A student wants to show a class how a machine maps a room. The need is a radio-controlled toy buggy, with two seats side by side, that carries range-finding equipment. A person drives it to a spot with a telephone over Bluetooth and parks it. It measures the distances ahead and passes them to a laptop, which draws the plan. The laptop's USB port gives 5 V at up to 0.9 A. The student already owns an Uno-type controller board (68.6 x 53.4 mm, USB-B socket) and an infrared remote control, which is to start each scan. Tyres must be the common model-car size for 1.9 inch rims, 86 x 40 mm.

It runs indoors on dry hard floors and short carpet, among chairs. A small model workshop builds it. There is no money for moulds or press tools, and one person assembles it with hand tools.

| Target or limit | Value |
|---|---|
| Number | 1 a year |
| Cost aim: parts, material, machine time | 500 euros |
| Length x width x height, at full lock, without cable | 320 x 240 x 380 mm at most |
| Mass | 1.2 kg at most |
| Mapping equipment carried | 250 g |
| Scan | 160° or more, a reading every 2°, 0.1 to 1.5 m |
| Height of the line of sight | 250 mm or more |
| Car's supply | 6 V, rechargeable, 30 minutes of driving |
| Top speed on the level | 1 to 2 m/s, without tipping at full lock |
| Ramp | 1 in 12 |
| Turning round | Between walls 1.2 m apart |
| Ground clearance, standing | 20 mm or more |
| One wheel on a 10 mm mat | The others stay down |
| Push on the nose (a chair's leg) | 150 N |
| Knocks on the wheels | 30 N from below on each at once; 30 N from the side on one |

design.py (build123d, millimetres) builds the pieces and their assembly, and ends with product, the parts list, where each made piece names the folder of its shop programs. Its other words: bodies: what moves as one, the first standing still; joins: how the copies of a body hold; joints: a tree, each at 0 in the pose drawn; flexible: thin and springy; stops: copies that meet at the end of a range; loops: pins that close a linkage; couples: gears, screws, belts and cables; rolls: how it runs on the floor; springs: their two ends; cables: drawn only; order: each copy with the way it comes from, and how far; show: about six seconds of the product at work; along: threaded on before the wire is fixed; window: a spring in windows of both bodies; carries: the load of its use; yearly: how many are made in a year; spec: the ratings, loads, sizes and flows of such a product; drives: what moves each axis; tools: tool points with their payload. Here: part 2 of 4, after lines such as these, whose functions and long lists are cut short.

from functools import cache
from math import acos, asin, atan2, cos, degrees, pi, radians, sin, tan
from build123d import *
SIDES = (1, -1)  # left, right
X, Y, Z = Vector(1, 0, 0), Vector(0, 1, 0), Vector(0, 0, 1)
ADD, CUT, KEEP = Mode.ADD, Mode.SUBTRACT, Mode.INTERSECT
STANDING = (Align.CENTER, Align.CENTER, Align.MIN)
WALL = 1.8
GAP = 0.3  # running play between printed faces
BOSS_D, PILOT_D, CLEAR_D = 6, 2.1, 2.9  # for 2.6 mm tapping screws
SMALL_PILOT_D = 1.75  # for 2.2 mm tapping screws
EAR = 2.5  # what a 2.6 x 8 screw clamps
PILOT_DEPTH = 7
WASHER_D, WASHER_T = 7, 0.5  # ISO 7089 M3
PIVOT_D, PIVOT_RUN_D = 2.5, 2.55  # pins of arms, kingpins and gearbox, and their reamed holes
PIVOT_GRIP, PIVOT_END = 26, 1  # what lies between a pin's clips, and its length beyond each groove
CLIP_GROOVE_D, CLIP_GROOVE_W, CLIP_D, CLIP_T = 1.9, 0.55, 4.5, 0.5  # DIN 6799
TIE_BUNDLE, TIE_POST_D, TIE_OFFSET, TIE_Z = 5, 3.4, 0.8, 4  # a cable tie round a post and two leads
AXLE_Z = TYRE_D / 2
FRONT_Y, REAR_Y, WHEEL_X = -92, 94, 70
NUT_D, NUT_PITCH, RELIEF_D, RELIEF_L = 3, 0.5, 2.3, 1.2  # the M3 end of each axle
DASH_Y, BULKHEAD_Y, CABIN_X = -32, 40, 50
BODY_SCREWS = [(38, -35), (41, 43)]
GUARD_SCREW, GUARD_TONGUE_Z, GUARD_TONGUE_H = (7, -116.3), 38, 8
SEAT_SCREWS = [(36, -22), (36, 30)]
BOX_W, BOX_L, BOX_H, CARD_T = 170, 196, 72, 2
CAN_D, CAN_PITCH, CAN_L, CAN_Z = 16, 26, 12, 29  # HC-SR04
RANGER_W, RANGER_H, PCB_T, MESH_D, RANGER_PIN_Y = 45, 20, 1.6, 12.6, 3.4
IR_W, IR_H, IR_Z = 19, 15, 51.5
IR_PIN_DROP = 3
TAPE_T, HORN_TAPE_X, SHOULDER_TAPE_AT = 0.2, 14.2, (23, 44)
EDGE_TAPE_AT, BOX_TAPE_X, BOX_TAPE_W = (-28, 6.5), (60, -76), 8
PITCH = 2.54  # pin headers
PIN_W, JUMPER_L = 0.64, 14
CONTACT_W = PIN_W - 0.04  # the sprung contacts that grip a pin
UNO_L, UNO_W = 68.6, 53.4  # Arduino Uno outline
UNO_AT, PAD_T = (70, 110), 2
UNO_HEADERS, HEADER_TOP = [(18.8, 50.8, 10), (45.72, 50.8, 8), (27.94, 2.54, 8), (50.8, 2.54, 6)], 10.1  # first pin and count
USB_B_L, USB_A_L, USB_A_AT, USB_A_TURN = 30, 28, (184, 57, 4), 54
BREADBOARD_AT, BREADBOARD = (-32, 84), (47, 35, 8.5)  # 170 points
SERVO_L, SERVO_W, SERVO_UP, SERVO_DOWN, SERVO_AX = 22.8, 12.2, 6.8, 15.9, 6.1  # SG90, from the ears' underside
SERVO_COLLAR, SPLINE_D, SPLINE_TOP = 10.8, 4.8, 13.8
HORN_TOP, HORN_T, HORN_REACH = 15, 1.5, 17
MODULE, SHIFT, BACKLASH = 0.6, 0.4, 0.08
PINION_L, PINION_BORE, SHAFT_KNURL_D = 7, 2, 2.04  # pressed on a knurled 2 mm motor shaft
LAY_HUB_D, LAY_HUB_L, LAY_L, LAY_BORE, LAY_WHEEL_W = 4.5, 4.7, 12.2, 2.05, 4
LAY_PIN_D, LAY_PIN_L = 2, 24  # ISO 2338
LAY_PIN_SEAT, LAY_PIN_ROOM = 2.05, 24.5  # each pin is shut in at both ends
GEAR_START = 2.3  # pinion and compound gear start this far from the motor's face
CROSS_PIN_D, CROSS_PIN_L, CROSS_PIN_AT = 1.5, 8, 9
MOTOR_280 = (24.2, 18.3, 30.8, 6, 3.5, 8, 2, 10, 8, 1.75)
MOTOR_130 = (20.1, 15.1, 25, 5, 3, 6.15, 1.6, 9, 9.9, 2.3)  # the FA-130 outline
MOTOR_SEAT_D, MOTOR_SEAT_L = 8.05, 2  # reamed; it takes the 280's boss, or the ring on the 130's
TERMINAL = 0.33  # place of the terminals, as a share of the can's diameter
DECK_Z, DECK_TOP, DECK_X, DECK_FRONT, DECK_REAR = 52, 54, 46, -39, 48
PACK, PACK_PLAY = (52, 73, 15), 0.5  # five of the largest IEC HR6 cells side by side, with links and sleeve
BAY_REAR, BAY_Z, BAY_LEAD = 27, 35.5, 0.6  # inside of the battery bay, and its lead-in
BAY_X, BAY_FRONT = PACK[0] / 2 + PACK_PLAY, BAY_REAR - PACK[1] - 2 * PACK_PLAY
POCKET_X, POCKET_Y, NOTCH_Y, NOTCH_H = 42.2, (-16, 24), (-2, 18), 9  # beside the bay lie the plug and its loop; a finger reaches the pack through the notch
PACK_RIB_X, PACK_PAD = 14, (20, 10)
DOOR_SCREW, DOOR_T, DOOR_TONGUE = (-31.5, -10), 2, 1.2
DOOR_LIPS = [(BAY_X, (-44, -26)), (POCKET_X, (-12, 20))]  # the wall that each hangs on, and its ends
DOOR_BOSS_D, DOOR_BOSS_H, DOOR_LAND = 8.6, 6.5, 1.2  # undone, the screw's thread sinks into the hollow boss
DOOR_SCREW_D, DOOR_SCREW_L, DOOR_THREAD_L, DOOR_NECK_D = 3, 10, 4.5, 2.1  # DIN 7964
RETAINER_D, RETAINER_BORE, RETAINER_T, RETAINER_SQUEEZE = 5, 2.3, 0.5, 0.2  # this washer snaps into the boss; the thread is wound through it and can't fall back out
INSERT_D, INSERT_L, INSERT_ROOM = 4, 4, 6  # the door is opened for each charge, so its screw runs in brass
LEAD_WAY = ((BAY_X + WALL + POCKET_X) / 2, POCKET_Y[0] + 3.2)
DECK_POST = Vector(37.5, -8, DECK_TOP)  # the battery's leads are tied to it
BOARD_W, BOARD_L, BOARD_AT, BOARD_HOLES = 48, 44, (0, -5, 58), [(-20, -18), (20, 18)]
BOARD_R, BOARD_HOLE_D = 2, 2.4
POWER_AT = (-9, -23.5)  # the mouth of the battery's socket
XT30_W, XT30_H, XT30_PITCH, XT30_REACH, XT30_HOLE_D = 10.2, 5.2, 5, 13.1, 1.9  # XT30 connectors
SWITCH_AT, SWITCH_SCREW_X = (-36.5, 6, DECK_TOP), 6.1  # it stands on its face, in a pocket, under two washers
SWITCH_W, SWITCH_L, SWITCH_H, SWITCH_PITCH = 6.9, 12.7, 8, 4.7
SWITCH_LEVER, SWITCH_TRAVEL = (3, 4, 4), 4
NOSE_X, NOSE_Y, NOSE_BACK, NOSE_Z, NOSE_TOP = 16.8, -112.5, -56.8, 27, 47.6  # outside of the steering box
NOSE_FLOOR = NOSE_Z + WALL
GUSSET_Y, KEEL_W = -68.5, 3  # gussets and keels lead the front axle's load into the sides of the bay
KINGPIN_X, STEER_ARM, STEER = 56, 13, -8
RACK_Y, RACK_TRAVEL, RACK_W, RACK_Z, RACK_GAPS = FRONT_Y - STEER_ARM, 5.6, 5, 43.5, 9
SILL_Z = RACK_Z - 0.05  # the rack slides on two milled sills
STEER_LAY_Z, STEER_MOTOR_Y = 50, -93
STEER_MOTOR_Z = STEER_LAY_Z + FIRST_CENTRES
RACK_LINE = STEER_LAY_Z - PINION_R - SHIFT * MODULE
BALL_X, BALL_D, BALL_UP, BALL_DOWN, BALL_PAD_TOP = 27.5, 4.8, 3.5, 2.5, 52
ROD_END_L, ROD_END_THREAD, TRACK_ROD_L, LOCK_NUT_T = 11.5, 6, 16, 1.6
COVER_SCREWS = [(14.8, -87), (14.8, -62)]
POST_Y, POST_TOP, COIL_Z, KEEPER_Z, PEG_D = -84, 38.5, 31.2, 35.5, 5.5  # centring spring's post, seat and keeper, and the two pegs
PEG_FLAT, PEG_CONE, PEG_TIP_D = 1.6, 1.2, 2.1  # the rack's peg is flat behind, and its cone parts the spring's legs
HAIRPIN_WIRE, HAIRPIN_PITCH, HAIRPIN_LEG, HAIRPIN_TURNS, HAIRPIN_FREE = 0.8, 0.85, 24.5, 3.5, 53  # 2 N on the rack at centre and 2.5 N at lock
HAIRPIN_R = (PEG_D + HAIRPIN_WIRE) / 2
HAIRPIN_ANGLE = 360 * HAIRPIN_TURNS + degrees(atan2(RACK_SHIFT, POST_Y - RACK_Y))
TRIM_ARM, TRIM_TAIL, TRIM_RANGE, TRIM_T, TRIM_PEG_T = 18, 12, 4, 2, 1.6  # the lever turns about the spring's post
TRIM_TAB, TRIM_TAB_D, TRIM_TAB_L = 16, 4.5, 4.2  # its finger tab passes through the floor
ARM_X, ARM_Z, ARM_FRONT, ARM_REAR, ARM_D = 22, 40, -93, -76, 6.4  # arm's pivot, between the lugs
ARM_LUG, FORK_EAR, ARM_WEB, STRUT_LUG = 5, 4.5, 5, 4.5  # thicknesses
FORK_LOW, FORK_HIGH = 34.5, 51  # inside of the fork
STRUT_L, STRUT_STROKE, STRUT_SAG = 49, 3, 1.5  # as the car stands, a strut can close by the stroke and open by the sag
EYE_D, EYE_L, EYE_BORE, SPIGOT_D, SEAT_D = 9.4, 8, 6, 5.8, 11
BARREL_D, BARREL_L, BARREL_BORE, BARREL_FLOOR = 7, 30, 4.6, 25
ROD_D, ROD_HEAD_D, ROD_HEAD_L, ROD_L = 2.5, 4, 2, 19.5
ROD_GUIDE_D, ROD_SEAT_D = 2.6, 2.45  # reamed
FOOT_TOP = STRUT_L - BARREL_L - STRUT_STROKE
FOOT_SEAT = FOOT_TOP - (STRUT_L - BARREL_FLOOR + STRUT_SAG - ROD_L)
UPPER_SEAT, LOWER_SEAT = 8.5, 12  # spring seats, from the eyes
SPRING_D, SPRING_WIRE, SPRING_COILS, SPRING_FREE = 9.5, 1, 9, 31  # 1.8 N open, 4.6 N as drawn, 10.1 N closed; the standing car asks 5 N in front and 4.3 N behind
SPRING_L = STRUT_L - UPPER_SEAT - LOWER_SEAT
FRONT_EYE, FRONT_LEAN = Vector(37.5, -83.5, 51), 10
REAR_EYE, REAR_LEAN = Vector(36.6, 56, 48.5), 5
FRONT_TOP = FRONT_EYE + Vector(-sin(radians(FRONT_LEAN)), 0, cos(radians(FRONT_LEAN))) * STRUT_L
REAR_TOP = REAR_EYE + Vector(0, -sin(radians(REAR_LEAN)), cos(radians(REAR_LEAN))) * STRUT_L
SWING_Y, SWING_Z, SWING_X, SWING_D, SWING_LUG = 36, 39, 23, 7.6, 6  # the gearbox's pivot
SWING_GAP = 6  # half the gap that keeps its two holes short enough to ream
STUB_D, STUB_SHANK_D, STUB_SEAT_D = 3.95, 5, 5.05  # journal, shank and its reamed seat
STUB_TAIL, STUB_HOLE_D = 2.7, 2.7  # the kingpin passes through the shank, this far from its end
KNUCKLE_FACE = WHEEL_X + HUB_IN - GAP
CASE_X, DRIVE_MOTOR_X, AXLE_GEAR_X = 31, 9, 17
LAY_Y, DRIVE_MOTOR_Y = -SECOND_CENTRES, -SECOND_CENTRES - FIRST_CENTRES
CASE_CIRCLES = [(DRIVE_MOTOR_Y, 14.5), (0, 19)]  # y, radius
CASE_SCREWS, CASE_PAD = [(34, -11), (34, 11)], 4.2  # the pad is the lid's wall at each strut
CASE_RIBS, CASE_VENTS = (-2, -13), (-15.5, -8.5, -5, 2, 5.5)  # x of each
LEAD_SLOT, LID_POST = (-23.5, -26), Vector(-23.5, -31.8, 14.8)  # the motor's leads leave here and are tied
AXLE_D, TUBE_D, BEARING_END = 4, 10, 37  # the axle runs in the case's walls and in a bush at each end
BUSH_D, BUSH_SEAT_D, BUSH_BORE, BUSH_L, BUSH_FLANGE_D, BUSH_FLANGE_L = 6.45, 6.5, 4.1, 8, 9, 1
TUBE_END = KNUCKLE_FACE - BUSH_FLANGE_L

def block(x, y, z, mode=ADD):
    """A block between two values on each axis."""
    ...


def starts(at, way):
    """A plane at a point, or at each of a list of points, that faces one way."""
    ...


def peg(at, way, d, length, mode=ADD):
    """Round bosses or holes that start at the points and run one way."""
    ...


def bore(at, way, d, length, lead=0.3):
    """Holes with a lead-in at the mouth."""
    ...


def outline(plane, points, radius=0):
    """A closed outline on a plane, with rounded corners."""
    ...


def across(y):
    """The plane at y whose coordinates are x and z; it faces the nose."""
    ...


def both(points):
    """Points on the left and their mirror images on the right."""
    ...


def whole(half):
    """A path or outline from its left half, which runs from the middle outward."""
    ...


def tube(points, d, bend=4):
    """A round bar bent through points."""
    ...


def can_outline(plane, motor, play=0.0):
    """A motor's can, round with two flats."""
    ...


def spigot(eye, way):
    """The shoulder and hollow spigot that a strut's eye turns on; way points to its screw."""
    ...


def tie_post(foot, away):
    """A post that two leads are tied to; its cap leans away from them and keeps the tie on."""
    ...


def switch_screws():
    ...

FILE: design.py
def make_chassis():
    bay_x, nose_in, floor = BAY_X + WALL, NOSE_X - WALL, NOSE_FLOOR
    with BuildPart() as chassis:
        # Deck with its side rails, battery bay, plug pocket and steering box
        extrude(outline(Plane.XY.offset(DECK_Z), whole([(DECK_X, DECK_FRONT), (DECK_X, DECK_REAR), (CASE_X + 2, DECK_REAR), (CASE_X + 2, SWING_Y + 5)]), 2), DECK_TOP - DECK_Z)
        for side in SIDES:
            block((side * (DECK_X - WALL), side * DECK_X), (DASH_Y + 4, BULKHEAD_Y - 1), (DECK_Z, DECK_TOP + 4))
        block((-bay_x, bay_x), (NOSE_BACK, BAY_REAR + WALL), (BAY_Z, DECK_TOP))
        block((bay_x, POCKET_X + WALL), (POCKET_Y[0] - WALL, POCKET_Y[1] + WALL), (BAY_Z, DECK_TOP))
        block((-NOSE_X, NOSE_X), (NOSE_Y, NOSE_BACK), (NOSE_Z, NOSE_TOP))
        block((-BAY_X, BAY_X), (BAY_FRONT, BAY_REAR), (BAY_Z, DECK_Z), CUT)
        extrude(outline(Plane.XY.offset(BAY_Z), whole([(BAY_X + BAY_LEAD, BAY_FRONT - BAY_LEAD), (BAY_X + BAY_LEAD, BAY_REAR + BAY_LEAD)])), BAY_LEAD, taper=45, mode=CUT)
        block((bay_x, POCKET_X), POCKET_Y, (BAY_Z, DECK_Z), CUT)
        extrude(outline(Plane.YZ.offset(BAY_X), [(NOTCH_Y[end], BAY_Z + up * NOTCH_H) for end, up in ((0, -1), (1, -1), (1, 1), (0, 1))], 4), WALL, dir=X, mode=CUT)
        block((-nose_in, nose_in), (NOSE_Y + WALL, NOSE_BACK - WALL), (floor, NOSE_TOP), CUT)
        block((-NOSE_X, NOSE_X), (RACK_Y - RACK_W / 2 - GAP, RACK_Y + RACK_W / 2 + GAP), (SILL_Z, NOSE_TOP), CUT)
        block((-NOSE_X, NOSE_X), (NOSE_BACK - WALL, NOSE_BACK), (NOSE_TOP - 0.5, NOSE_TOP), CUT)  # the cover rests on the milled rim alone

        # A cored cross beam joins box and bay, with a gusset and a keel on each side
        beam = (NOSE_BACK + WALL, BAY_FRONT - WALL)
        block((KEEL_W - NOSE_X, NOSE_X - KEEL_W), beam, (BAY_Z, DECK_Z), CUT)
        for side in SIDES:
            block((side * NOSE_X, side * (BAY_X - 1)), beam, (BAY_Z, DECK_Z), CUT)
            extrude(outline(Plane.XY.offset(BAY_Z), [(side * NOSE_X, GUSSET_Y), (side * bay_x, NOSE_BACK), (side * NOSE_X, NOSE_BACK)]), NOSE_TOP - 0.5 - BAY_Z, dir=Z)
            extrude(outline(Plane.YZ.offset(side * NOSE_X), [(NOSE_BACK, NOSE_Z), (beam[1], BAY_Z), (NOSE_BACK, BAY_Z)]), KEEL_W, dir=-side * X)

        # Ribs over the battery; lips and boss for its door; way for its leads
        for side in SIDES:
            block((side * PACK_RIB_X, side * (PACK_RIB_X + WALL)), (BAY_FRONT, BAY_REAR), (BAY_Z + PACK[2] + PACK_PLAY, DECK_Z))
        ledge = BAY_Z - DOOR_T - GAP
        for inside, (start, end) in DOOR_LIPS:
            slot = inside + WALL + DOOR_TONGUE + GAP
            lip = [(inside + 1, BAY_Z + 5), (slot + WALL, BAY_Z + 1), (slot + WALL, ledge - 1.5), (inside + BAY_LEAD, ledge - 1.5), (inside + BAY_LEAD, ledge), (slot, ledge), (slot, BAY_Z), (inside + 1, BAY_Z)]
            extrude(outline(across(start), lip), end - start, dir=Y)
        peg((*DOOR_SCREW, BAY_Z), Z, DOOR_BOSS_D, DECK_TOP - BAY_Z)
        peg((*DOOR_SCREW, BAY_Z), Z, INSERT_D, INSERT_ROOM, CUT)
        with BuildSketch(Plane.XY.offset(DECK_Z)):
            with Locations(LEAD_WAY):
                RectangleRounded(XT30_W + 1.4, XT30_H + 0.8, 1.5)
        extrude(amount=DECK_TOP - DECK_Z, mode=CUT)
        tie_post(DECK_POST, Y)

        # Steering: cover bosses, pivot and slots for the trim lever, the motor's back stop, tongue for the guard
        for x, y in both(COVER_SCREWS):
            peg((x, y, NOSE_Z), Z, BOSS_D, NOSE_TOP - NOSE_Z)
            bore((x, y, NOSE_TOP), -Z, PILOT_D, PILOT_DEPTH)
        bore((0, POST_Y, floor), -Z, PEG_D, WALL)
        swing = 2 * sin(radians(TRIM_RANGE))
        with BuildSketch(Plane.XY.offset(NOSE_Z)):
            with Locations((0, POST_Y - TRIM_TAB)):
                SlotOverall(TRIM_TAB_D + TRIM_TAB * swing, TRIM_TAB_D + 2 * GAP)
            with Locations((0, POST_Y + TRIM_TAIL)):
                SlotOverall(CLEAR_D + TRIM_TAIL * swing + GAP, CLEAR_D + GAP)
        extrude(amount=WALL, mode=CUT)
        stop_y, stop_z = STEER_MOTOR_Y + MOTOR_130[2] + MOTOR_130[9] + GAP, STEER_MOTOR_Z - 2
        extrude(outline(Plane.YZ, [(stop_y, floor), (stop_y, stop_z), (stop_y + 3, stop_z), (stop_y + 5.5, NOSE_TOP), (stop_y + 5.5, floor)]), 2, both=True)
        block((-11.7, 11.7), (-119.5, NOSE_Y), (GUARD_TONGUE_Z, GUARD_TONGUE_Z + GUARD_TONGUE_H))
        for x, y in both([GUARD_SCREW]):
            bore((x, y, GUARD_TONGUE_Z), Z, PILOT_D, PILOT_DEPTH)

        # Lugs for the arms and for the gearbox; rear strut towers
        for side in SIDES:
            lug = [(side * x, ARM_Z + z) for x, z in [(nose_in, -7), (ARM_X, -3.2), (ARM_X, 3.2), (nose_in, 5)]]
            for y, length in ((ARM_FRONT - ARM_LUG, ARM_LUG), (ARM_REAR, PIVOT_GRIP - ARM_LUG + ARM_FRONT - ARM_REAR)):
                extrude(outline(across(y), lug), length, dir=Y)
                peg((side * ARM_X, y, ARM_Z), Y, ARM_D + 0.4, length)
                bore((side * ARM_X, y, ARM_Z), Y, PIVOT_RUN_D, length)
            inner = side * (SWING_X + GAP)
            extrude(outline(Plane.YZ.offset(inner), [(BAY_REAR + 1, BAY_Z), (SWING_Y, BAY_Z), (SWING_Y + 3.8, SWING_Z), (SWING_Y + 3.8, DECK_Z), (BAY_REAR + 1, DECK_Z)]), SWING_LUG, dir=side * X)
            peg((inner, SWING_Y, SWING_Z), side * X, SWING_D + 0.4, SWING_LUG)
            bore((inner + side * SWING_LUG, SWING_Y, SWING_Z), -side * X, PIVOT_RUN_D, SWING_LUG)
            top = Vector(side * REAR_TOP.X, REAR_TOP.Y, REAR_TOP.Z)
            tower = [(24, DECK_TOP), (SWING_Y + 5, DECK_TOP), (51, 67), (top.Y + 4.7, top.Z + 4.7), (top.Y - 4.7, top.Z + 4.7), (42.5, 68)]
            extrude(outline(Plane.YZ.offset(side * (CASE_X - GAP)), tower), STRUT_LUG, dir=-side * X)
            spigot(top, side * X)
        block((-CASE_X + 1, CASE_X - 1), (REAR_TOP.Y - 2, REAR_TOP.Y + 2), (REAR_TOP.Z - 3, REAR_TOP.Z + 2))

        # Seats for board and switch; holes for the screws of body and seats
        board = [(BOARD_AT[0] + x, BOARD_AT[1] + y, BOARD_AT[2]) for x, y in BOARD_HOLES]
        peg(board, -Z, 5, BOARD_AT[2] - DECK_Z)
        bore(board, -Z, SMALL_PILOT_D, BOARD_AT[2] - DECK_Z)
        peg(switch_screws(), -Z, BOSS_D, SWITCH_H)
        with Locations(SWITCH_AT):
            Box(SWITCH_W + 2 * GAP + 3, SWITCH_L + 2 * GAP + 3, 3, align=STANDING)
            Box(SWITCH_W + 2 * GAP, SWITCH_L + 2 * GAP, SWITCH_H, align=STANDING, mode=CUT)
            Box(SWITCH_LEVER[0] + 1, SWITCH_LEVER[1] + SWITCH_TRAVEL + 1.5, 4, mode=CUT)
        bore(switch_screws(), -Z, PILOT_D, SWITCH_H + 0.3)
        for x, y in both(BODY_SCREWS + SEAT_SCREWS):
            peg((x, y, DECK_Z), Z, CLEAR_D, DECK_TOP - DECK_Z, CUT)
    return chassis.part


def make_battery_door():
    """Its tongues slide over the lips, and its screw stays in it."""
    with BuildPart() as door:
        with BuildSketch(Plane.XY.offset(BAY_Z)):
            for inside, (start, end) in ((BAY_X, (BAY_FRONT, BAY_REAR)), (POCKET_X, POCKET_Y)):
                with Locations((-BAY_X - WALL, (start + end) / 2)):
                    RectangleRounded(BAY_X + inside + 2 * WALL + DOOR_TONGUE, end - start + 2 * (WALL - GAP), 2, align=(Align.MIN, Align.CENTER))
            with Locations((DOOR_SCREW[0] + 3, DOOR_SCREW[1])):
                SlotOverall(DOOR_BOSS_D + 6, DOOR_BOSS_D)
        extrude(amount=-DOOR_T)
        peg((*DOOR_SCREW, BAY_Z), -Z, DOOR_BOSS_D, DOOR_BOSS_H)
        bore((*DOOR_SCREW, BAY_Z), -Z, RETAINER_D - RETAINER_SQUEEZE, DOOR_BOSS_H - DOOR_LAND)
        peg((*DOOR_SCREW, BAY_Z - DOOR_BOSS_H + DOOR_LAND), Z, RETAINER_D + GAP, RETAINER_T + 0.2, CUT)
        peg((*DOOR_SCREW, BAY_Z), -Z, DOOR_SCREW_D + 0.4, DOOR_BOSS_H, CUT)
        with Locations(*[(x, DOOR_SCREW[1], BAY_Z - DOOR_T) for x in (-20, -17, -14)]):  # thumb grip
            Box(1.4, 16, 1, mode=CUT)
    return door.part


def make_battery_pad():
    """Foam that the door squeezes by a quarter, so that the pack lies still."""
    with BuildPart() as pad:
        with BuildSketch():
            RectangleRounded(*PACK_PAD, 2)
        extrude(amount=PAD_T)
    return pad.part


def make_steering_cover():
    """Holds the steering motor and its compound gear, and carries the front struts."""
    wall_y, gear_end = STEER_MOTOR_Y - MOTOR_SEAT_L, STEER_MOTOR_Y - GEAR_START - LAY_L - GAP
    motor_top, back = STEER_MOTOR_Z + MOTOR_130[1] / 2 + WALL, NOSE_BACK - 0.7
    hood = whole([(0, motor_top), (10, motor_top), (NOSE_X, motor_top - 8), (NOSE_X, NOSE_TOP)])
    room = whole([(0, motor_top - WALL), (9.2, motor_top - WALL), (NOSE_X - WALL, motor_top - 8.7), (NOSE_X - WALL, NOSE_TOP)])
    motor_face = Plane((0, STEER_MOTOR_Y, STEER_MOTOR_Z), x_dir=X, z_dir=Y)
    tower_y = FRONT_TOP.Y + SEAT_D / 2 + 0.5
    with BuildPart() as cover:
        extrude(outline(across(NOSE_Y), hood), STEER_MOTOR_Y - NOSE_Y, dir=Y)
        extrude(outline(across(NOSE_Y + WALL), room), wall_y - NOSE_Y - WALL, dir=Y, mode=CUT)
        block((-3, 3), (NOSE_Y, gear_end), (NOSE_TOP, STEER_LAY_Z + 3))
        block((-NOSE_X - 1, NOSE_X + 1), (STEER_MOTOR_Y, back), (NOSE_TOP, NOSE_TOP + EAR))
        block((-5, 5), (STEER_MOTOR_Y, STEER_MOTOR_Y + 7), (NOSE_TOP, STEER_MOTOR_Z))
        block((-1.2, 1.2), (STEER_MOTOR_Y, tower_y), (NOSE_TOP, STEER_MOTOR_Z))
        peg((0, POST_Y, NOSE_TOP), -Z, PEG_D + 3, NOSE_TOP - KEEPER_Z)  # keeps the centring spring on its post
        bore((0, POST_Y, KEEPER_Z), Z, PEG_D + GAP, POST_TOP - KEEPER_Z + 0.5)
        extrude(can_outline(motor_face, MOTOR_130, WALL), MOTOR_130[2] - 1)
        tower = whole([(0, FRONT_TOP.Z + 2), (FRONT_TOP.X - 1, FRONT_TOP.Z + 5), (FRONT_TOP.X + 5, FRONT_TOP.Z + 3), (FRONT_TOP.X + 4, FRONT_TOP.Z - 5), (NOSE_X + 1.5, 72), (NOSE_X, NOSE_TOP + 1)])
        extrude(outline(across(tower_y), tower), STRUT_LUG, dir=Y)
        extrude(outline(across(tower_y), whole([(16, FRONT_TOP.Z - 4), (8, motor_top + 4)]), 2), STRUT_LUG, dir=Y, mode=CUT)
        for side in SIDES:
            spigot(Vector(side * FRONT_TOP.X, FRONT_TOP.Y, FRONT_TOP.Z), -Y)
        extrude(can_outline(motor_face, MOTOR_130, GAP), MOTOR_130[2], mode=CUT)
        vent = (STEER_MOTOR_Y + 3, tower_y - 2)  # windows over and beside the can let its heat out
        block((-4.5, 4.5), vent, (STEER_MOTOR_Z, motor_top), CUT)
        block((-NOSE_X, NOSE_X), vent, (STEER_MOTOR_Z - 4, STEER_MOTOR_Z + 4), CUT)
        peg((0, NOSE_Y, STEER_MOTOR_Z), Y, MOTOR_SEAT_D, STEER_MOTOR_Y - NOSE_Y, CUT)
        bore((0, NOSE_Y, STEER_LAY_Z), Y, LAY_PIN_SEAT, LAY_PIN_ROOM)
        block((-2.3, 2.3), (STEER_MOTOR_Y + MOTOR_130[2] + 1, back - 1.5), (NOSE_TOP, NOSE_TOP + EAR), CUT)
        for x, y in both(COVER_SCREWS):
            peg((x, y, NOSE_TOP), Z, CLEAR_D, EAR, CUT)
    return cover.part


def make_rack():
    """The steering rack: its teeth point up, and its origin lies on their pitch line."""
    low, pitch, lean = RACK_Z - RACK_LINE, pi * MODULE, tan(radians(20))
    gap = pitch / 4 + BACKLASH / 2
    with BuildPart() as rack:
        block((-BALL_X, BALL_X), (-RACK_W / 2, RACK_W / 2), (low, MODULE))
        with BuildSketch(Plane.XZ):
            with GridLocations(pitch, 1, RACK_GAPS, 1):
                Polygon(*whole([(gap - 1.25 * MODULE * lean, -1.25 * MODULE), (gap + MODULE * lean, MODULE)]), align=None)
        extrude(amount=RACK_W, both=True, mode=CUT)
        for side in SIDES:  # pads for the balls; their inner faces stop the lock
            block((side * (NOSE_X + RACK_TRAVEL), side * BALL_X), (-4, 4), (low, BALL_PAD_TOP - RACK_LINE))
            peg((side * BALL_X, 0, low), Z, BOSS_D, BALL_PAD_TOP - RACK_Z)
            bore((side * BALL_X, 0, low), Z, SMALL_PILOT_D, BALL_PAD_TOP - RACK_Z, 0.2)
        shank = RACK_Z - NOSE_FLOOR - TRIM_T + 0.2  # the cone begins below the trim lever's face, out of reach of the spring's lower leg
        peg((0, 0, low), -Z, PEG_D, shank)
        with starts((0, 0, low - shank), -Z):
            Cone(PEG_D / 2, PEG_TIP_D / 2, PEG_CONE, align=STANDING)
        block((-PEG_D, PEG_D), (PEG_FLAT, PEG_D), (low - shank - PEG_CONE, low), CUT)
    return rack.part


def make_centring_spring():
    """A hairpin whose close coils are drawn as a ring; the rack's peg holds its upper leg aside."""
    turn, rise, r = radians(HAIRPIN_ANGLE), HAIRPIN_PITCH * HAIRPIN_ANGLE / 360, HAIRPIN_WIRE / 2 + 0.02
    with BuildPart() as spring:
        revolve(outline(Plane.XZ, [(HAIRPIN_R - r, -r), (HAIRPIN_R + r, -r), (HAIRPIN_R + r, rise + r), (HAIRPIN_R - r, rise + r)]), Axis.Z)
        peg((HAIRPIN_R, 0, 0), -Y, HAIRPIN_WIRE, HAIRPIN_LEG)
        peg((HAIRPIN_R * cos(turn), HAIRPIN_R * sin(turn), rise), Vector(-sin(turn), cos(turn)), HAIRPIN_WIRE, HAIRPIN_LEG)
    return spring.part


def make_trim_lever():
    """The hairpin is hooked on its post and peg before it goes in. It lies on the floor of the steering box, and a screw from below clamps its tail."""
    top, front = POST_TOP - NOSE_FLOOR, -TRIM_ARM - TRIM_PEG_T / 2
    with BuildPart() as lever:
        with BuildPart():
            peg((0, -TRIM_ARM, 0), Z, PEG_D, top - 1)
            with Locations((0, -TRIM_ARM, top - 1)):
                Cone(PEG_D / 2, PEG_D / 2 - 1, 1, align=STANDING)
            block((-PEG_D, PEG_D), (front, front + TRIM_PEG_T), (0, top), KEEP)
        extrude(outline(Plane.XY, whole([(4.5, front), (5.5, 0), (4.5, TRIM_TAIL + 4)]), 1.5), TRIM_T)
        peg((0, 0, 0), Z, PEG_D + 3, COIL_Z - NOSE_FLOOR)
        with BuildPart() as post:
            peg((0, 0, -WALL), Z, PEG_D - GAP, top + WALL)
            chamfer(post.edges().filter_by(GeomType.CIRCLE), 0.4)
        with BuildPart() as tab:
            peg((0, -TRIM_TAB, 0), -Z, TRIM_TAB_D, TRIM_TAB_L)
            chamfer(tab.faces().sort_by(Axis.Z)[0].edges(), 0.6)
        peg((0, TRIM_TAIL, 0), Z, BOSS_D, PILOT_DEPTH + 1)
        bore((0, TRIM_TAIL, 0), Z, PILOT_D, PILOT_DEPTH)
    return lever.part


# ---------------------------------------------------------------- suspension

def make_left_arm():
    front, rear = ARM_FRONT + GAP, ARM_REAR - GAP
    lug_y, fork_x = FRONT_EYE.Y + EYE_L / 2 + GAP, KINGPIN_X - 5.5
    with BuildPart() as arm:
        peg((ARM_X, front, ARM_Z), Y, ARM_D, rear - front)
        web = [(ARM_X, front), (28, front), (34, FRONT_Y - 3.5), (fork_x, FRONT_Y - 3.5), (fork_x, FRONT_Y + 3.5), (FRONT_EYE.X + 2, lug_y + STRUT_LUG), (29, lug_y + STRUT_LUG), (27, rear), (ARM_X, rear)]
        extrude(outline(Plane.XY.offset(ARM_Z), web), ARM_WEB / 2, both=True)
        extrude(outline(Plane.XY.offset(ARM_Z), [(28, -89), (41, -90), (37, -83), (28, -83)], 1.5), ARM_WEB, both=True, mode=CUT)
        low, high = FORK_LOW - FORK_EAR, FORK_LOW - FORK_EAR + PIVOT_GRIP
        fork = [(fork_x - 6, ARM_Z - 3), (fork_x - 2, low), (KINGPIN_X, low), (KINGPIN_X, high), (fork_x - 2, high), (fork_x - 6, ARM_Z + 4)]
        extrude(outline(across(FRONT_Y), fork), 3.5, both=True)
        peg((KINGPIN_X, FRONT_Y, low), Z, 7, PIVOT_GRIP)
        block((fork_x, KINGPIN_X + 4), (FRONT_Y - 4, FRONT_Y + 4), (FORK_LOW, FORK_HIGH), CUT)
        extrude(outline(across(lug_y), [(29, ARM_Z), (FRONT_EYE.X + 2, ARM_Z), (FRONT_EYE.X + 3, FRONT_EYE.Z + 2), (FRONT_EYE.X - 3.5, FRONT_EYE.Z + 2)]), STRUT_LUG, dir=Y)
        spigot(FRONT_EYE, -Y)
        bore((ARM_X, front, ARM_Z), Y, PIVOT_RUN_D, rear - front)
        bore((KINGPIN_X, FRONT_Y, high), -Z, PIVOT_RUN_D, PIVOT_GRIP)
    return arm.part


def make_right_arm():
    return mirror(make_left_arm(), about=Plane.YZ)


def make_left_knuckle():
    """Its origin is where kingpin and stub axle cross"""
    low, high, reach = FORK_LOW + GAP - AXLE_Z, FORK_HIGH - GAP - AXLE_Z, KNUCKLE_FACE - KINGPIN_X
    seat = RACK_Z - AXLE_Z
    with BuildPart() as knuckle:
        peg((0, 0, low), Z, 7, high - low)
        peg((-STUB_TAIL, 0, 0), X, 8.5, reach + STUB_TAIL)
        block((-BOSS_D / 2, BOSS_D / 2), (-STEER_ARM, 0), (seat, high))
        peg((0, -STEER_ARM, seat), Z, BOSS_D, BALL_PAD_TOP - RACK_Z)
        bore((0, -STEER_ARM, seat), Z, SMALL_PILOT_D, BALL_PAD_TOP - RACK_Z, 0.2)
        bore((0, 0, high), -Z, PIVOT_RUN_D, high - low)
        bore((reach, 0, 0), -X, STUB_SEAT_D, reach + 4)
    return knuckle.part


def make_right_knuckle():
    return mirror(make_left_knuckle(), about=Plane.YZ)


def make_strut_barrel():
    """Hangs from its eye; the rod goes in from the top."""
    with BuildPart() as barrel:
        peg((-EYE_L / 2, 0, 0), X, EYE_D, EYE_L)
        r, seat = BARREL_D / 2, SEAT_D / 2
        revolve(outline(Plane.XZ, [(0, 0), (r, 0), (r, 2 - UPPER_SEAT), (seat, 1.4 - UPPER_SEAT), (seat, -UPPER_SEAT), (r, -UPPER_SEAT), (r, 0.5 - BARREL_L), (r - 0.5, -BARREL_L), (0, -BARREL_L)]), Axis.Z)
        peg((-EYE_L / 2, 0, 0), X, EYE_BORE, EYE_L, CUT)
        peg((0, 0, -BARREL_FLOOR), Z, BARREL_BORE, BARREL_FLOOR + EYE_D, CUT)
        bore((0, 0, -BARREL_L), Z, ROD_GUIDE_D, BARREL_L)
    return barrel.part


def make_strut_foot():
    """Stands on its eye; its top is the bump stop."""
    with BuildPart() as foot:
        peg((-EYE_L / 2, 0, 0), X, EYE_D, EYE_L)
        r, seat = BARREL_D / 2, SEAT_D / 2
        revolve(outline(Plane.XZ, [(0, 0), (3, 0), (3, LOWER_SEAT - 3), (seat, LOWER_SEAT - 1.4), (seat, LOWER_SEAT), (r, LOWER_SEAT), (r, FOOT_TOP - 0.5), (r - 0.5, FOOT_TOP), (0, FOOT_TOP)]), Axis.Z)
        peg((-EYE_L / 2, 0, 0), X, EYE_BORE, EYE_L, CUT)
        bore((0, 0, FOOT_TOP), -Z, ROD_SEAT_D, FOOT_SEAT)
    return foot.part


def make_strut_rod():
    """Its head stops the strut's extension; the tip is knurled"""
    r, head = ROD_D / 2, ROD_HEAD_D / 2
    with BuildPart() as rod:
        revolve(outline(Plane.XZ, [(0, -ROD_L), (r - 0.3, -ROD_L), (r, 0.3 - ROD_L), (r, 0), (head, 0), (head, ROD_HEAD_L), (0, ROD_HEAD_L)]), Axis.Z)
    return rod.part


def make_strut_spring():
    with BuildPart() as spring:
        with BuildSketch():
            Circle(SPRING_D / 2)
            Circle(SPRING_D / 2 - SPRING_WIRE, mode=CUT)
        extrude(amount=SPRING_L)
    return spring.part


# ---------------------------------------------------------------- rear gearbox and receiver

def case_outline(depth):
    """The gearbox from the side: two circles and their tangents."""
    (y0, r0), (y1, r1) = [(y, r - depth) for y, r in CASE_CIRCLES]
    lean = asin((r1 - r0) / (y1 - y0))
    with BuildSketch(Plane.YZ) as side_view:
        for y, r in ((y0, r0), (y1, r1)):
            with Locations((y, 0)):
                Circle(r)
        Polygon(*[(y - r * sin(lean), side * r * cos(lean)) for y, r, side in ((y0, r0, -1), (y1, r1, -1), (y1, r1, 1), (y0, r0, 1))], align=None)
    return side_view.sketch


@cache
def gearbox_form():
    """Both halves of the shell as one, with the bulkhead and the motor's cradle."""
    with BuildPart() as case:
        extrude(case_outline(0), CASE_X, both=True)
        with BuildPart(mode=CUT):
            extrude(case_outline(WALL), CASE_X - WALL, both=True)
            block((DRIVE_MOTOR_X, DRIVE_MOTOR_X + MOTOR_SEAT_L), (-60, 20), (-20, 20), CUT)
            for x in CASE_RIBS:
                block((x, x + WALL), (-60, LAY_Y), (-20, 20), CUT)
        peg((DRIVE_MOTOR_X, 0, 0), X, AXLE_D + 1.4, MOTOR_SEAT_L, CUT)
        extrude(drive_can(), MOTOR_280[2], mode=CUT)
    return case.part


def drive_can():
    return can_outline(Plane((DRIVE_MOTOR_X, DRIVE_MOTOR_Y, 0), x_dir=Y, z_dir=-X), MOTOR_280, GAP)


def gear_bosses(play=0.0, mode=ADD):
    """Axle tubes and the bosses for gear pin and motor. They stand whole on the base, so that one jig sets the gears' centres."""
    gear_end, seat_end = DRIVE_MOTOR_X + GEAR_START + LAY_L + GAP, DRIVE_MOTOR_X + MOTOR_SEAT_L
    for side in SIDES:
        peg((side * (CASE_X - WALL), 0, 0), side * X, TUBE_D + 2 * play, TUBE_END - CASE_X + WALL, mode)
    peg((gear_end, LAY_Y, 0), X, 6 + 2 * play, CASE_X - gear_end, mode)
    peg((seat_end, LAY_Y, 0), -X, 7 + 2 * play, seat_end - CASE_X + LAY_PIN_ROOM + 2, mode)
    peg((DRIVE_MOTOR_X, DRIVE_MOTOR_Y, 0), X, MOTOR_SEAT_D + 5 + 2 * play, MOTOR_SEAT_L, mode)


def case_ears(height):
    """Ears for the four screws, from the joint upward or downward."""
    with BuildSketch() as ears:
        for x, y in both(CASE_SCREWS):
            with Locations((x, y)):
                Circle(BOSS_D / 2 + 0.3)
                Rectangle(abs(x) - CASE_X + 1, BOSS_D + 0.6, align=(Align.MAX if x > 0 else Align.MIN, Align.CENTER))
    extrude(ears.sketch, height)


def make_gearbox_base():
    pivot = Vector(-SWING_X, SWING_Y - REAR_Y, SWING_Z - AXLE_Z)
    with BuildPart() as base:
        add(gearbox_form())
        split(bisect_by=Plane.XY, keep=Keep.BOTTOM)
        gear_bosses()
        extrude(drive_can(), DRIVE_MOTOR_X + CASE_X, mode=CUT)  # the motor slides in from the right, where air reaches it
        peg((DRIVE_MOTOR_X, DRIVE_MOTOR_Y, 0), X, MOTOR_SEAT_D, MOTOR_SEAT_L, CUT)
        bore((CASE_X, LAY_Y, 0), -X, LAY_PIN_SEAT, LAY_PIN_ROOM)
        peg(pivot, X, SWING_D, 2 * SWING_X)
        front = DRIVE_MOTOR_Y - CASE_CIRCLES[0][1]
        extrude(outline(Plane.YZ, [(pivot.Y, -1), (front + 1, -1), (front + 1.8, -5), (front + 5.5, -10.5), (pivot.Y, pivot.Z - 3)]), SWING_X, both=True)
        block((-SWING_GAP, SWING_GAP), (pivot.Y - SWING_D, pivot.Y + 4), (-12, 1), CUT)
        for side in SIDES:
            bore((side * SWING_X, pivot.Y, pivot.Z), -side * X, PIVOT_RUN_D, SWING_X)
            bore((side * TUBE_END, 0, 0), -side * X, BUSH_SEAT_D, TUBE_END - BEARING_END)
            peg((side * BEARING_END, 0, 0), -side * X, BUSH_BORE, BEARING_END - CASE_X + WALL, CUT)
        case_ears(-PILOT_DEPTH - 1)
        bore([(x, y, 0) for x, y in both(CASE_SCREWS)], -Z, PILOT_D, PILOT_DEPTH)
    return base.part


def make_gearbox_lid():
    motor_back = DRIVE_MOTOR_X - MOTOR_280[2] - GAP
    with BuildPart() as lid:
        add(gearbox_form())
        with BuildPart():  # pads behind the struts' spigots, and the motor's back stop
            for side in SIDES:
                block((side * (CASE_X - CASE_PAD), side * CASE_X), (-60, LAY_Y - 6), (0, 20))
            block((motor_back - WALL, motor_back), (DRIVE_MOTOR_Y - 4, DRIVE_MOTOR_Y + 2), (5, 20))
            extrude(case_outline(1), CASE_X, both=True, mode=KEEP)
        split(bisect_by=Plane.XY, keep=Keep.TOP)
        gear_bosses(GAP, CUT)
        for side in SIDES:
            spigot(Vector(side * REAR_EYE.X, REAR_EYE.Y - REAR_Y, REAR_EYE.Z - AXLE_Z), side * X)
            tab = [(CASE_X - 1, 3.6), (CASE_X + GAP, 3.6), (CASE_X + GAP, -2.5), (CASE_X + GAP + WALL, -2.5), (CASE_X + GAP + WALL, 6), (CASE_X - 1, 6)]
            extrude(outline(across(LAY_Y), [(side * x, z) for x, z in tab]), 2.5, both=True)  # locates the lid and shuts the gear pin in
        case_ears(EAR)
        peg([(x, y, 0) for x, y in both(CASE_SCREWS)], Z, CLEAR_D, EAR, CUT)
        with BuildSketch(Plane.XY.offset(10)):
            with Locations(*[(x, DRIVE_MOTOR_Y) for x in CASE_VENTS]):  # vents over the motor
                SlotOverall(14, 2, rotation=90)
            with Locations(LEAD_SLOT):  # the motor's plug passes through
                RectangleRounded(5.6, 8, 1)
        extrude(amount=10, mode=CUT)
        tie_post(LID_POST, -Y)
    return lid.part


def make_receiver_board():
    with BuildPart() as board:
        with BuildSketch():
            RectangleRounded(BOARD_W, BOARD_L, BOARD_R)
            with Locations(*BOARD_HOLES):
                Circle(BOARD_HOLE_D / 2, mode=CUT)
            with Locations(*[(POWER_AT[0] + side * XT30_PITCH / 2, POWER_AT[1] + XT30_REACH) for side in SIDES]):
                Circle(XT30_HOLE_D / 2, mode=CUT)
        extrude(amount=PCB_T)
    return board.part


# ---------------------------------------------------------------- bought parts

def tapping_screw(d, length, head_d, head_h):
    with BuildPart() as screw:
        revolve(outline(Plane.XZ, [(0, -length), (0.1 * d, -length), (d / 2, 0.8 * d - length), (d / 2, 0), (head_d / 2, 0), (head_d / 2, 0.58 * head_h), (head_d / 3, head_h), (0, head_h)]), Axis.Z)
        with Locations((0, 0, head_h)):
            Box(d, 0.22 * d, head_h, mode=CUT)
            Box(0.22 * d, d, head_h, mode=CUT)
    return screw.part


def make_screw():
    return tapping_screw(2.6, 8, 4.9, 2.16)


def make_small_screw():
    return tapping_screw(2.2, 6.5, 4.2, 1.83)


def make_ball_screw():
    return tapping_screw(2.2, 13, 4.2, 1.83)


def make_door_screw():
    r, neck, tip = DOOR_SCREW_D / 2, DOOR_NECK_D / 2, -DOOR_SCREW_L
    shank = [(0, tip), (r - 0.35, tip), (r, tip + 0.35), (r, tip + DOOR_THREAD_L), (neck, tip + DOOR_THREAD_L), (neck, 0)]
    with BuildPart() as screw:
        revolve(outline(Plane.XZ, [*shank, (2.8, 0), (2.8, 1.1), (1.6, 2.4), (0, 2.4)]), Axis.Z)
        with Locations((0, 0, 2.4)):
            Box(3, 0.66, 2.4, mode=CUT)
            Box(0.66, 3, 2.4, mode=CUT)
    return screw.part


def make_screw_retainer():
    with BuildPart() as retainer:
        peg((0, 0, 0), Z, RETAINER_D, RETAINER_T)
        peg((0, 0, 0), Z, RETAINER_BORE, RETAINER_T, CUT)
    return retainer.part


def make_door_insert():
    with BuildPart() as insert:
        peg((0, 0, 0), -Z, INSERT_D, INSERT_L)
        peg((0, 0, 0), -Z, 3, INSERT_L, CUT)
    return insert.part


def make_washer():
    with BuildPart() as washer:
        peg((0, 0, 0), Z, WASHER_D, WASHER_T)
        peg((0, 0, 0), Z, 3.2, WASHER_T, CUT)
    return washer.part


def make_wheel_nut():
    with BuildPart() as nut:
        with BuildSketch():
            RegularPolygon(2.75, 6, major_radius=False)
        extrude(amount=2.4)
        with Locations((0, 0, 2.4)):
            Cone(2.6, 2.2, 1.6, align=STANDING)
        peg((0, 0, 0), Z, NUT_D, 4, CUT)
    return nut.part


def make_pin_clip():
    """Its mouth faces -x."""
    with BuildPart() as clip:
        with BuildSketch():
            Circle(CLIP_D / 2)
            Circle(CLIP_GROOVE_D / 2, mode=CUT)
            Polygon((0, -0.82), (0, 0.82), (-1, 0.82), (-3, 1.5), (-3, -1.5), (-1, -0.82), align=None, mode=CUT)
        extrude(amount=CLIP_T)
    return clip.part


def make_cable_tie():
    """Drawn shut round z, with its tail cut off; the head lies at -x and -y."""
    r = TIE_BUNDLE / 2
    with BuildPart() as tie:
        with BuildSketch():
            Circle(r + 1)
            Rectangle(r + 1, r + 1, align=Align.MAX)
            Circle(r, mode=CUT)
            Rectangle(r, r, align=Align.MAX, mode=CUT)
        extrude(amount=1.25, both=True)
        with Locations((-r - 0.5, -r - 1.8, 0)):
            Box(5, 3.6, 4.7)
    return tie.part


def make_lay_pin():
    with BuildPart() as pin:
        peg((0, 0, 0), Z, LAY_PIN_D, LAY_PIN_L)
        chamfer(pin.edges().filter_by(GeomType.CIRCLE), LAY_PIN_D / 10)
    return pin.part


def make_cross_pin():
    with BuildPart() as pin:
        Cylinder(CROSS_PIN_D / 2, CROSS_PIN_L)
        chamfer(pin.edges().filter_by(GeomType.CIRCLE), 0.35, 0.15)
        Cylinder(CROSS_PIN_D / 2 - 0.3, CROSS_PIN_L, mode=CUT)
        block((-1, 0), (-0.09, 0.09), (-CROSS_PIN_L, CROSS_PIN_L), CUT)
    return pin.part


def make_track_rod():
    with BuildPart() as rod:
        peg((0, 0, 0), -Z, 2, TRACK_ROD_L)
        chamfer(rod.faces().sort_by(Axis.Z)[0].edges(), 0.24)
    return rod.part


def make_lock_nut():
    with BuildPart() as nut:
        with BuildSketch():
            RegularPolygon(2, 6, major_radius=False)
            Circle(1, mode=CUT)
        extrude(amount=LOCK_NUT_T)
    return nut.part


def make_rod_end():
    """Its shank points along +x."""
    with BuildPart() as end:
        Cylinder(3.8, 3)
        block((0, 7), (-1.9, 1.9), (-1.2, 1.2))
        peg((5.2, 0, 0), X, 4.2, ROD_END_L - 5.2)
        Sphere(BALL_D / 2 + 0.04, mode=CUT)
        peg((ROD_END_L, 0, 0), -X, 2, ROD_END_THREAD, CUT)
    return end.part

def make_pivot_ball():
    with BuildPart() as ball:
        Sphere(BALL_D / 2)
        peg((0, 0, -BALL_DOWN), Z, 3, BALL_DOWN + BALL_UP)
        peg((0, 0, BALL_UP), -Z, 4.4, 0.8)
        peg((0, 0, -BALL_DOWN), Z, 2.25, BALL_DOWN + BALL_UP, CUT)
    return ball.part


def motor_can(motor):
    """Its face lies on z = 0 and the shaft points to +z."""
    d, _, length, cap, tabs, boss_d, boss_h, _, rear_d, rear_h = motor
    with BuildPart() as can:
        extrude(can_outline(Plane.XY, motor), cap - length)
        fillet(can.faces().sort_by(Axis.Z)[-1].edges(), 0.9)
        extrude(can_outline(Plane.XY.offset(cap - length), motor, -0.5), -cap)
        peg((0, 0, 0), Z, boss_d, boss_h)
        peg((0, 0, -length), -Z, rear_d, rear_h)
        with Locations(*both([(TERMINAL * d, 0, -length - tabs / 2)])):
            Box(0.4, d / 10, tabs)
        peg((0, 0, -3), Z, 2.04, 3 + boss_h, CUT)
    return can.part


def motor_shaft(motor):
    with BuildPart() as shaft:
        peg((0, 0, -2.9), Z, 2, motor[7] + 2.9)
        peg((0, 0, GEAR_START), Z, SHAFT_KNURL_D, motor[7] - GEAR_START)
        chamfer(shaft.faces().sort_by(Axis.Z)[-1].edges(), 0.2)
    return shaft.part


def motor_capacitor(motor):
    """A ceramic disc with a leg on each terminal, drawn in its motor's frame."""
    z, x = 0.3 - motor[2] - motor[4], TERMINAL * motor[0] - 0.2
    with BuildPart() as capacitor:
        peg((0, 5, z + 0.35), -Z, 5, 2)
        for side in SIDES:
            add(tube([(side * 1.2, 4, z), (side * 4, 0.4, z), (side * x, 0.4, z)], 0.5, 1))
    return capacitor.part


def make_drive_motor():
    return motor_can(MOTOR_280)


def make_drive_shaft():
    return motor_shaft(MOTOR_280)


def make_drive_capacitor():
    return motor_capacitor(MOTOR_280)


def make_steering_motor():
    return motor_can(MOTOR_130)


def make_steering_shaft():
    return motor_shaft(MOTOR_130)


def make_steering_capacitor():
    return motor_capacitor(MOTOR_130)


def make_battery():
    with BuildPart() as pack:
        with BuildSketch(Plane.YZ):
            with GridLocations((PACK[1] - PACK[2]) / 4, 1, 5, 1):
                Circle(PACK[2] / 2)
            Rectangle(PACK[1] - PACK[2], PACK[2] - 1.5)
        extrude(amount=PACK[0] / 2, both=True)
    return pack.part


def xt30_outline(plane, play=0.0):
    """The keyed section of an XT30 connector: two corners are cut off."""
    w, h = XT30_W / 2 - play, XT30_H / 2 - play
    return outline(plane, [(-w, 1.2 - h), (1.2 - w, -h), (w, -h), (w, h), (1.2 - w, h), (-w, h - 1.2)])


def make_battery_plug():
    """Both halves of an XT30 connector, mated, lying along y."""
    with BuildPart() as plug:
        extrude(xt30_outline(Plane.XZ), 10, both=True)
    return plug.part


def make_power_socket():
    """XT30PW-M; its mouth is at y = 0 and faces -y."""
    mouth = Plane((0, 0, XT30_H / 2), x_dir=X, z_dir=Y)
    with BuildPart() as socket:
        extrude(xt30_outline(mouth), 9)
        extrude(xt30_outline(mouth, 0.7), 6, mode=CUT)
        for side in SIDES:
            add(tube([(side * XT30_PITCH / 2, y, z) for y, z in ((8, XT30_H / 2), (XT30_REACH, XT30_H / 2), (XT30_REACH, -PCB_T - 1))], 1.6, 1.5))
    return socket.part


def make_power_plug():
    """XT30U-F, drawn in its socket's frame."""
    mouth = Plane((0, 0, XT30_H / 2), x_dir=X, z_dir=Y)
    with BuildPart() as plug:
        extrude(xt30_outline(mouth), -7)
        extrude(xt30_outline(mouth, 0.69), 5.8)
    return plug.part


def make_switch():
    """Its face lies on z = 0; the lever points down and the pins up."""
    with BuildPart() as switch:
        Box(SWITCH_W - 0.4, SWITCH_L - 0.4, SWITCH_H, align=STANDING)
        Box(SWITCH_W, SWITCH_L, SWITCH_H - 0.8, align=STANDING)
        with Locations(*[(0, k * SWITCH_PITCH, SWITCH_H) for k in (-1, 0, 1)]):
            Box(0.4, 1.2, 3.2, align=STANDING)
        Box(SWITCH_LEVER[0] + 0.2, SWITCH_LEVER[1] + SWITCH_TRAVEL + 0.2, 2, mode=CUT)
    return switch.part


def make_switch_lever():
    w, length, reach = SWITCH_LEVER
    with BuildPart() as lever:
        block((-w / 2, w / 2), (-length / 2, length / 2), (-reach, 0.95))
    return lever.part


def make_board_socket():
    """JST XH, two poles, side entry; its mouth is at y = 0 and faces -y."""
    with BuildPart() as socket:
        block((-3.7, 3.7), (0, 7), (0, 6.1))
        block((-2.9, 2.9), (0, 5.5), (1, 5.1), CUT)
        for side in SIDES:
            block((side * 0.95, side * 1.55), (7, 9.5), (0, 3.4))
    return socket.part


def make_lead_plug():
    with BuildPart() as plug:
        block((-2.92, 2.92), (-2, 5.5), (1, 5.1))
        block((-3.6, 3.6), (-2, -1.2), (1, 5.7))
    return plug.part


def make_servo():
    """The ears' underside lies on z = 0 and the output turns about z; the lead leaves at +x."""
    middle = SERVO_AX - SERVO_L / 2
    with BuildPart() as case:
        block((SERVO_AX - SERVO_L, SERVO_AX), (-SERVO_W / 2, SERVO_W / 2), (-SERVO_DOWN, SERVO_UP))
        fillet(case.edges().filter_by(Axis.Z), 0.6)
        for z in (3.6, -10.2):  # seams between cap, middle and floor
            with BuildSketch(Plane.XY.offset(z)):
                with Locations((middle, 0)):
                    Rectangle(SERVO_L + 1, SERVO_W + 1)
                    Rectangle(SERVO_L - 0.5, SERVO_W - 0.5, mode=CUT)
            extrude(amount=0.25, mode=CUT)
        with BuildSketch():
            with Locations((middle, 0)):
                RectangleRounded(32.3, SERVO_W, 1)
                with GridLocations(27.8, 1, 2, 1):
                    Circle(1, mode=CUT)
        extrude(amount=2.5)
        peg((0, 0, SERVO_UP), Z, 11.6, SERVO_COLLAR - SERVO_UP)
        peg((-6.6, 0, SERVO_UP), Z, 5.6, SERVO_COLLAR - SERVO_UP)
        peg((0, 0, SERVO_COLLAR), -Z, SPLINE_D + 0.1, 2, CUT)
    return case.part


def make_servo_output():
    with BuildPart() as output:
        peg((0, 0, SERVO_COLLAR - 2), Z, SPLINE_D, SPLINE_TOP - SERVO_COLLAR + 2)
        with Locations((0, 0, SPLINE_TOP - 1.3)):
            with PolarLocations(SPLINE_D / 2, 21):
                Box(0.48, 0.3, 2.6, mode=CUT)
    return output.part


def make_servo_horn():
    """The double horn; its screw is drawn in one with it"""
    with BuildPart() as horn:
        peg((0, 0, HORN_TOP), -Z, SPLINE_D + 2.4, HORN_TOP - SERVO_COLLAR - 0.5)
        with BuildSketch(Plane.XY.offset(HORN_TOP)):
            Polygon((-HORN_REACH + 2, -2), (0, -2.8), (HORN_REACH - 2, -2), (HORN_REACH - 2, 2), (0, 2.8), (-HORN_REACH + 2, 2), align=None)
            with Locations(*both([(HORN_REACH - 2, 0)])):
                Circle(2)
            with Locations(*both([(x, 0) for x in (7, 9.5, 12, 14.5)])):
                Circle(0.5, mode=CUT)
        extrude(amount=-HORN_T)
        peg((0, 0, SPLINE_TOP), -Z, SPLINE_D + 0.06, 3, CUT)
        peg((0, 0, HORN_TOP), Z, 3.6, 1)
    return horn.part


def make_ranger():
    """The module's board: its front lies on y = 0 and faces -y, its pins point down."""
    with BuildPart() as board:
        with BuildSketch(Plane.XZ):
            Rectangle(RANGER_W, RANGER_H)
            with GridLocations(RANGER_W - 3.6, RANGER_H - 3.4, 2, 2):
                Circle(0.9, mode=CUT)
        extrude(amount=-PCB_T)
        with Locations(*[(x, PCB_T + 0.75, 2) for x in (-15, 0, 15)]):
            Box(4, 1.5, 9)
        block((-2 * PITCH, 2 * PITCH), (PCB_T, PCB_T + 3.1), (-RANGER_H / 2, PITCH - RANGER_H / 2))
        with Locations((0, RANGER_PIN_Y, -RANGER_H / 2 - 3)):
            with GridLocations(PITCH, 1, 4, 1):
                Box(PIN_W, PIN_W, 6)
    return board.part


def make_transducer():
    with BuildPart() as can:
        peg((0, 0, 0), Z, CAN_D, CAN_L)
        fillet(can.faces().sort_by(Axis.Z)[-1].edges(), 0.6)
        peg((0, 0, CAN_L), -Z, MESH_D, 2, CUT)
    return can.part


def make_transducer_mesh():
    with BuildPart() as mesh:
        peg((0, 0, CAN_L - 2), Z, MESH_D, 0.8)
    return mesh.part


def make_crystal():
    with BuildPart() as crystal:
        with BuildSketch():
            SlotOverall(10, 3.6)
        extrude(amount=3.5)
    return crystal.part


def make_ir_module():
    """Its back lies on y = 0; its pins point to +y."""
    with BuildPart() as board:
        block((-IR_W / 2, IR_W / 2), (-PCB_T, 0), (-IR_H / 2, IR_H / 2))
        with Locations((0, 3, -IR_PIN_DROP)):
            with GridLocations(PITCH, 1, 3, 1):
                Box(PIN_W, 6, PIN_W)
    return board.part


def make_ir_shield():
    with BuildPart() as shield:
        extrude(outline(across(-PCB_T), whole([(6.5, -5.5), (6.5, 6)]), 1), 2.5, dir=-Y)
        peg((0, -PCB_T, 1.5), -Y, 7, 4.2)
        peg((0, -PCB_T - 4.2, 1.5), Y, 4.2, 1.5, CUT)
    return shield.part


def tape(path, width):
    """A strip of tape whose sticky side follows a path in x and y; it is as wide as z."""
    points = [Vector(*p) for p in path]
    normals = [Vector((b - a).Y, -(b - a).X).normalized() for a, b in zip(points, points[1:])]
    back = [p + (m + n) * (TAPE_T / (1 + m.dot(n))) for p, m, n in zip(points, [normals[0], *normals], [*normals, normals[-1]])]
    with BuildPart() as strip:
        extrude(outline(Plane.XY, [(p.X, p.Y) for p in points + back[::-1]]), width / 2, both=True)
    return strip.part


def make_horn_tape():
    """Down the card's front, under the horn and up the back."""
    half = [(2.7, -HORN_T), (2.7, 0), (CARD_T / 2, 2.5), (CARD_T / 2, 14)]
    return tape(whole(half), 17)


def make_module_tape():
    """Laps from the card onto the small module's edge."""
    return tape([(-9, 0), (-1.5, 0), (-0.1, -PCB_T), (2.5, -PCB_T)], 15)


def make_shoulder_tape():
    return tape([(-3.5, 0), (3.5, 0)], 9)


def make_edge_tape():
    """On the card's back; it stands out past the edge."""
    return tape([(4, 0), (-4, 0)], 13)


def make_box_tape():
    """Runs up the inside of the rear wall."""
    return tape([(-BOX_TAPE_W / 2, 0), (BOX_TAPE_W / 2, 0)], BOX_H - 5 * CARD_T)


def make_controller():
    """Uno outline: the USB socket is at -x; headers, jack, processor and the taller parts are drawn."""
    with BuildPart() as uno:
        with BuildSketch():
            Polygon((0, 0), (66, 0), (66, 2.5), (UNO_L, 5.1), (UNO_L, 37.9), (66, 40.4), (66, 51.8), (64.5, UNO_W), (0, UNO_W), align=None)
            with Locations((14, 2.5), (15.2, 50.8), (66, 7.6), (66, 35.6)):
                Circle(1.6, mode=CUT)
        extrude(amount=PCB_T)
        for x, y, count in UNO_HEADERS:
            block((x - PITCH / 2, x + (count - 0.5) * PITCH), (y - PITCH / 2, y + PITCH / 2), (PCB_T, HEADER_TOP))
        with Locations(*[(x + k * PITCH, y, HEADER_TOP - 3.25) for x, y, count in UNO_HEADERS for k in range(count)]):
            Box(CONTACT_W, CONTACT_W, 6.5, mode=CUT)
        block((-1.8, 11.8), (3.2, 12.2), (PCB_T, PCB_T + 11))  # power jack
        peg((-1.8, 7.7, PCB_T + 6.5), X, 6.3, 9, CUT)
        block((28.5, 64), (12, 21), (PCB_T, PCB_T + 7))  # processor in its socket
        for x in (17.5, 24.3):
            peg((x, 9, PCB_T), Z, 6.3, 5.8)
        block((13, 24), (24, 28.5), (PCB_T, PCB_T + 3.5))  # crystal
        block((3, 9), (46.5, 52.5), (PCB_T, PCB_T + 3))  # reset button
        block((4, 10.5), (15, 21.5), (PCB_T, PCB_T + 1.7))  # regulator
    return uno.part


def make_usb_socket():
    """USB type B, 12 x 11; its mouth is at x = 0 and faces -x."""
    with BuildPart() as socket:
        block((0, 16), (-6, 6), (-5.5, 5.5))
        block((0, 8.5), (-4, 4), (-3.6, 3.6), CUT)
    return socket.part


def make_usb_b_shell():
    with BuildPart() as shell:
        block((-3.5, 8.5), (-4.01, 4.01), (-3.6, 3.6))
    return shell.part


def make_usb_b_grip():
    with BuildPart() as grip:
        block((-20, -3.5), (-5.8, 5.8), (-5.2, 5.2))
        fillet(grip.edges().filter_by(Axis.X), 2)
        with Locations(Plane((-20, 0, 0), z_dir=-X)):
            Cone(4.4, 2.8, USB_B_L - 20, align=STANDING)
    return grip.part


def make_usb_a_shell():
    """USB type A, 12 x 4.5; it points to +x."""
    with BuildPart() as shell:
        block((0, 12), (-6, 6), (-2.25, 2.25))
        block((3, 12), (-5.7, 5.7), (0, 1.95), CUT)
        with Locations((5.8, -2.8, 2), (5.8, 2.8, 2)):
            Box(2.3, 2.3, 1, mode=CUT)
    return shell.part


def make_usb_a_grip():
    with BuildPart() as grip:
        block((-19, 0), (-8, 8), (-4, 4))
        fillet(grip.edges().filter_by(Axis.X), 2.4)
        with Locations(Plane((-19, 0, 0), z_dir=-X)):
            Cone(3.4, 2.6, USB_A_L - 19, align=STANDING)
    return grip.part


def make_breadboard():
    with BuildPart() as board:
        with BuildSketch():
            RectangleRounded(*BREADBOARD[:2], 1.5)
        extrude(amount=BREADBOARD[2])
        with Locations(*[(0, side * 3.5 * PITCH, BREADBOARD[2]) for side in SIDES]):
            with GridLocations(PITCH, PITCH, 17, 5):
                Box(CONTACT_W, CONTACT_W, 13, mode=CUT)
        with Locations((0, 0, BREADBOARD[2])):
            Box(BREADBOARD[0] - 4, 2.4, 6, mode=CUT)
    return board.part


def jumper_end(ways, pins):
    """A crimp housing that stands on z = 0, with pins below it or sockets in it."""
    with BuildPart() as end:
        Box(ways * PITCH - 0.1, PITCH - 0.1, JUMPER_L, align=STANDING)
        with Locations((0, 0, -3 if pins else 3.25)):
            with GridLocations(PITCH, 1, ways, 1):
                Box(PIN_W, PIN_W, 6) if pins else Box(CONTACT_W, CONTACT_W, 6.5, mode=CUT)
    return end.part


def make_jumper_pin():
    return jumper_end(1, True)


def make_servo_plug():
    return jumper_end(3, True)


def make_ranger_plug():
    return jumper_end(4, False)


def make_module_plug():
    return jumper_end(3, False)


def make_jumper_coupling():
    """Two jumpers pushed together."""
    with BuildPart() as coupling:
        Box(PITCH, PITCH, 2 * JUMPER_L)
    return coupling.part


def make_bulk_capacitor():
    """Its legs stand in two holes; the can leans out over the breadboard's edge."""
    with BuildPart() as capacitor:
        peg((0, -3, 4), -Y, 6.3, 11)
        for side in SIDES:
            add(tube([(side * PITCH / 2, -3.5, 4), (side * PITCH / 2, 0, 4), (side * PITCH / 2, 0, -5)], CONTACT_W + 0.01, 1))
    return capacitor.part


# ---------------------------------------------------------------- where everything stands

def facing(at, z_dir, x_dir=None):
    return Location(Plane(Vector(at), x_dir=x_dir, z_dir=z_dir))


def on_side(point, side):
    return Vector(side * point.X, point.Y, point.Z)


def at(place, x=0, y=0, z=0):
    """A point of a placed piece, in the car's frame."""
    return (place * Pos(x, y, z)).position


def swing_range(pivot, eye, top):
    """How far an arm turns each way while its strut opens and closes; the points lie in the arm's plane."""
    a, b = (eye - pivot).length, (top - pivot).length
    standing, *ends = [degrees(acos((a * a + b * b - length ** 2) / (2 * a * b))) for length in (STRUT_L, STRUT_L + STRUT_SAG, STRUT_L - STRUT_STROKE)]
    return [standing - end for end in ends]


KNUCKLES = [Location((side * KINGPIN_X, FRONT_Y, AXLE_Z), (0, 0, STEER)) for side in SIDES]
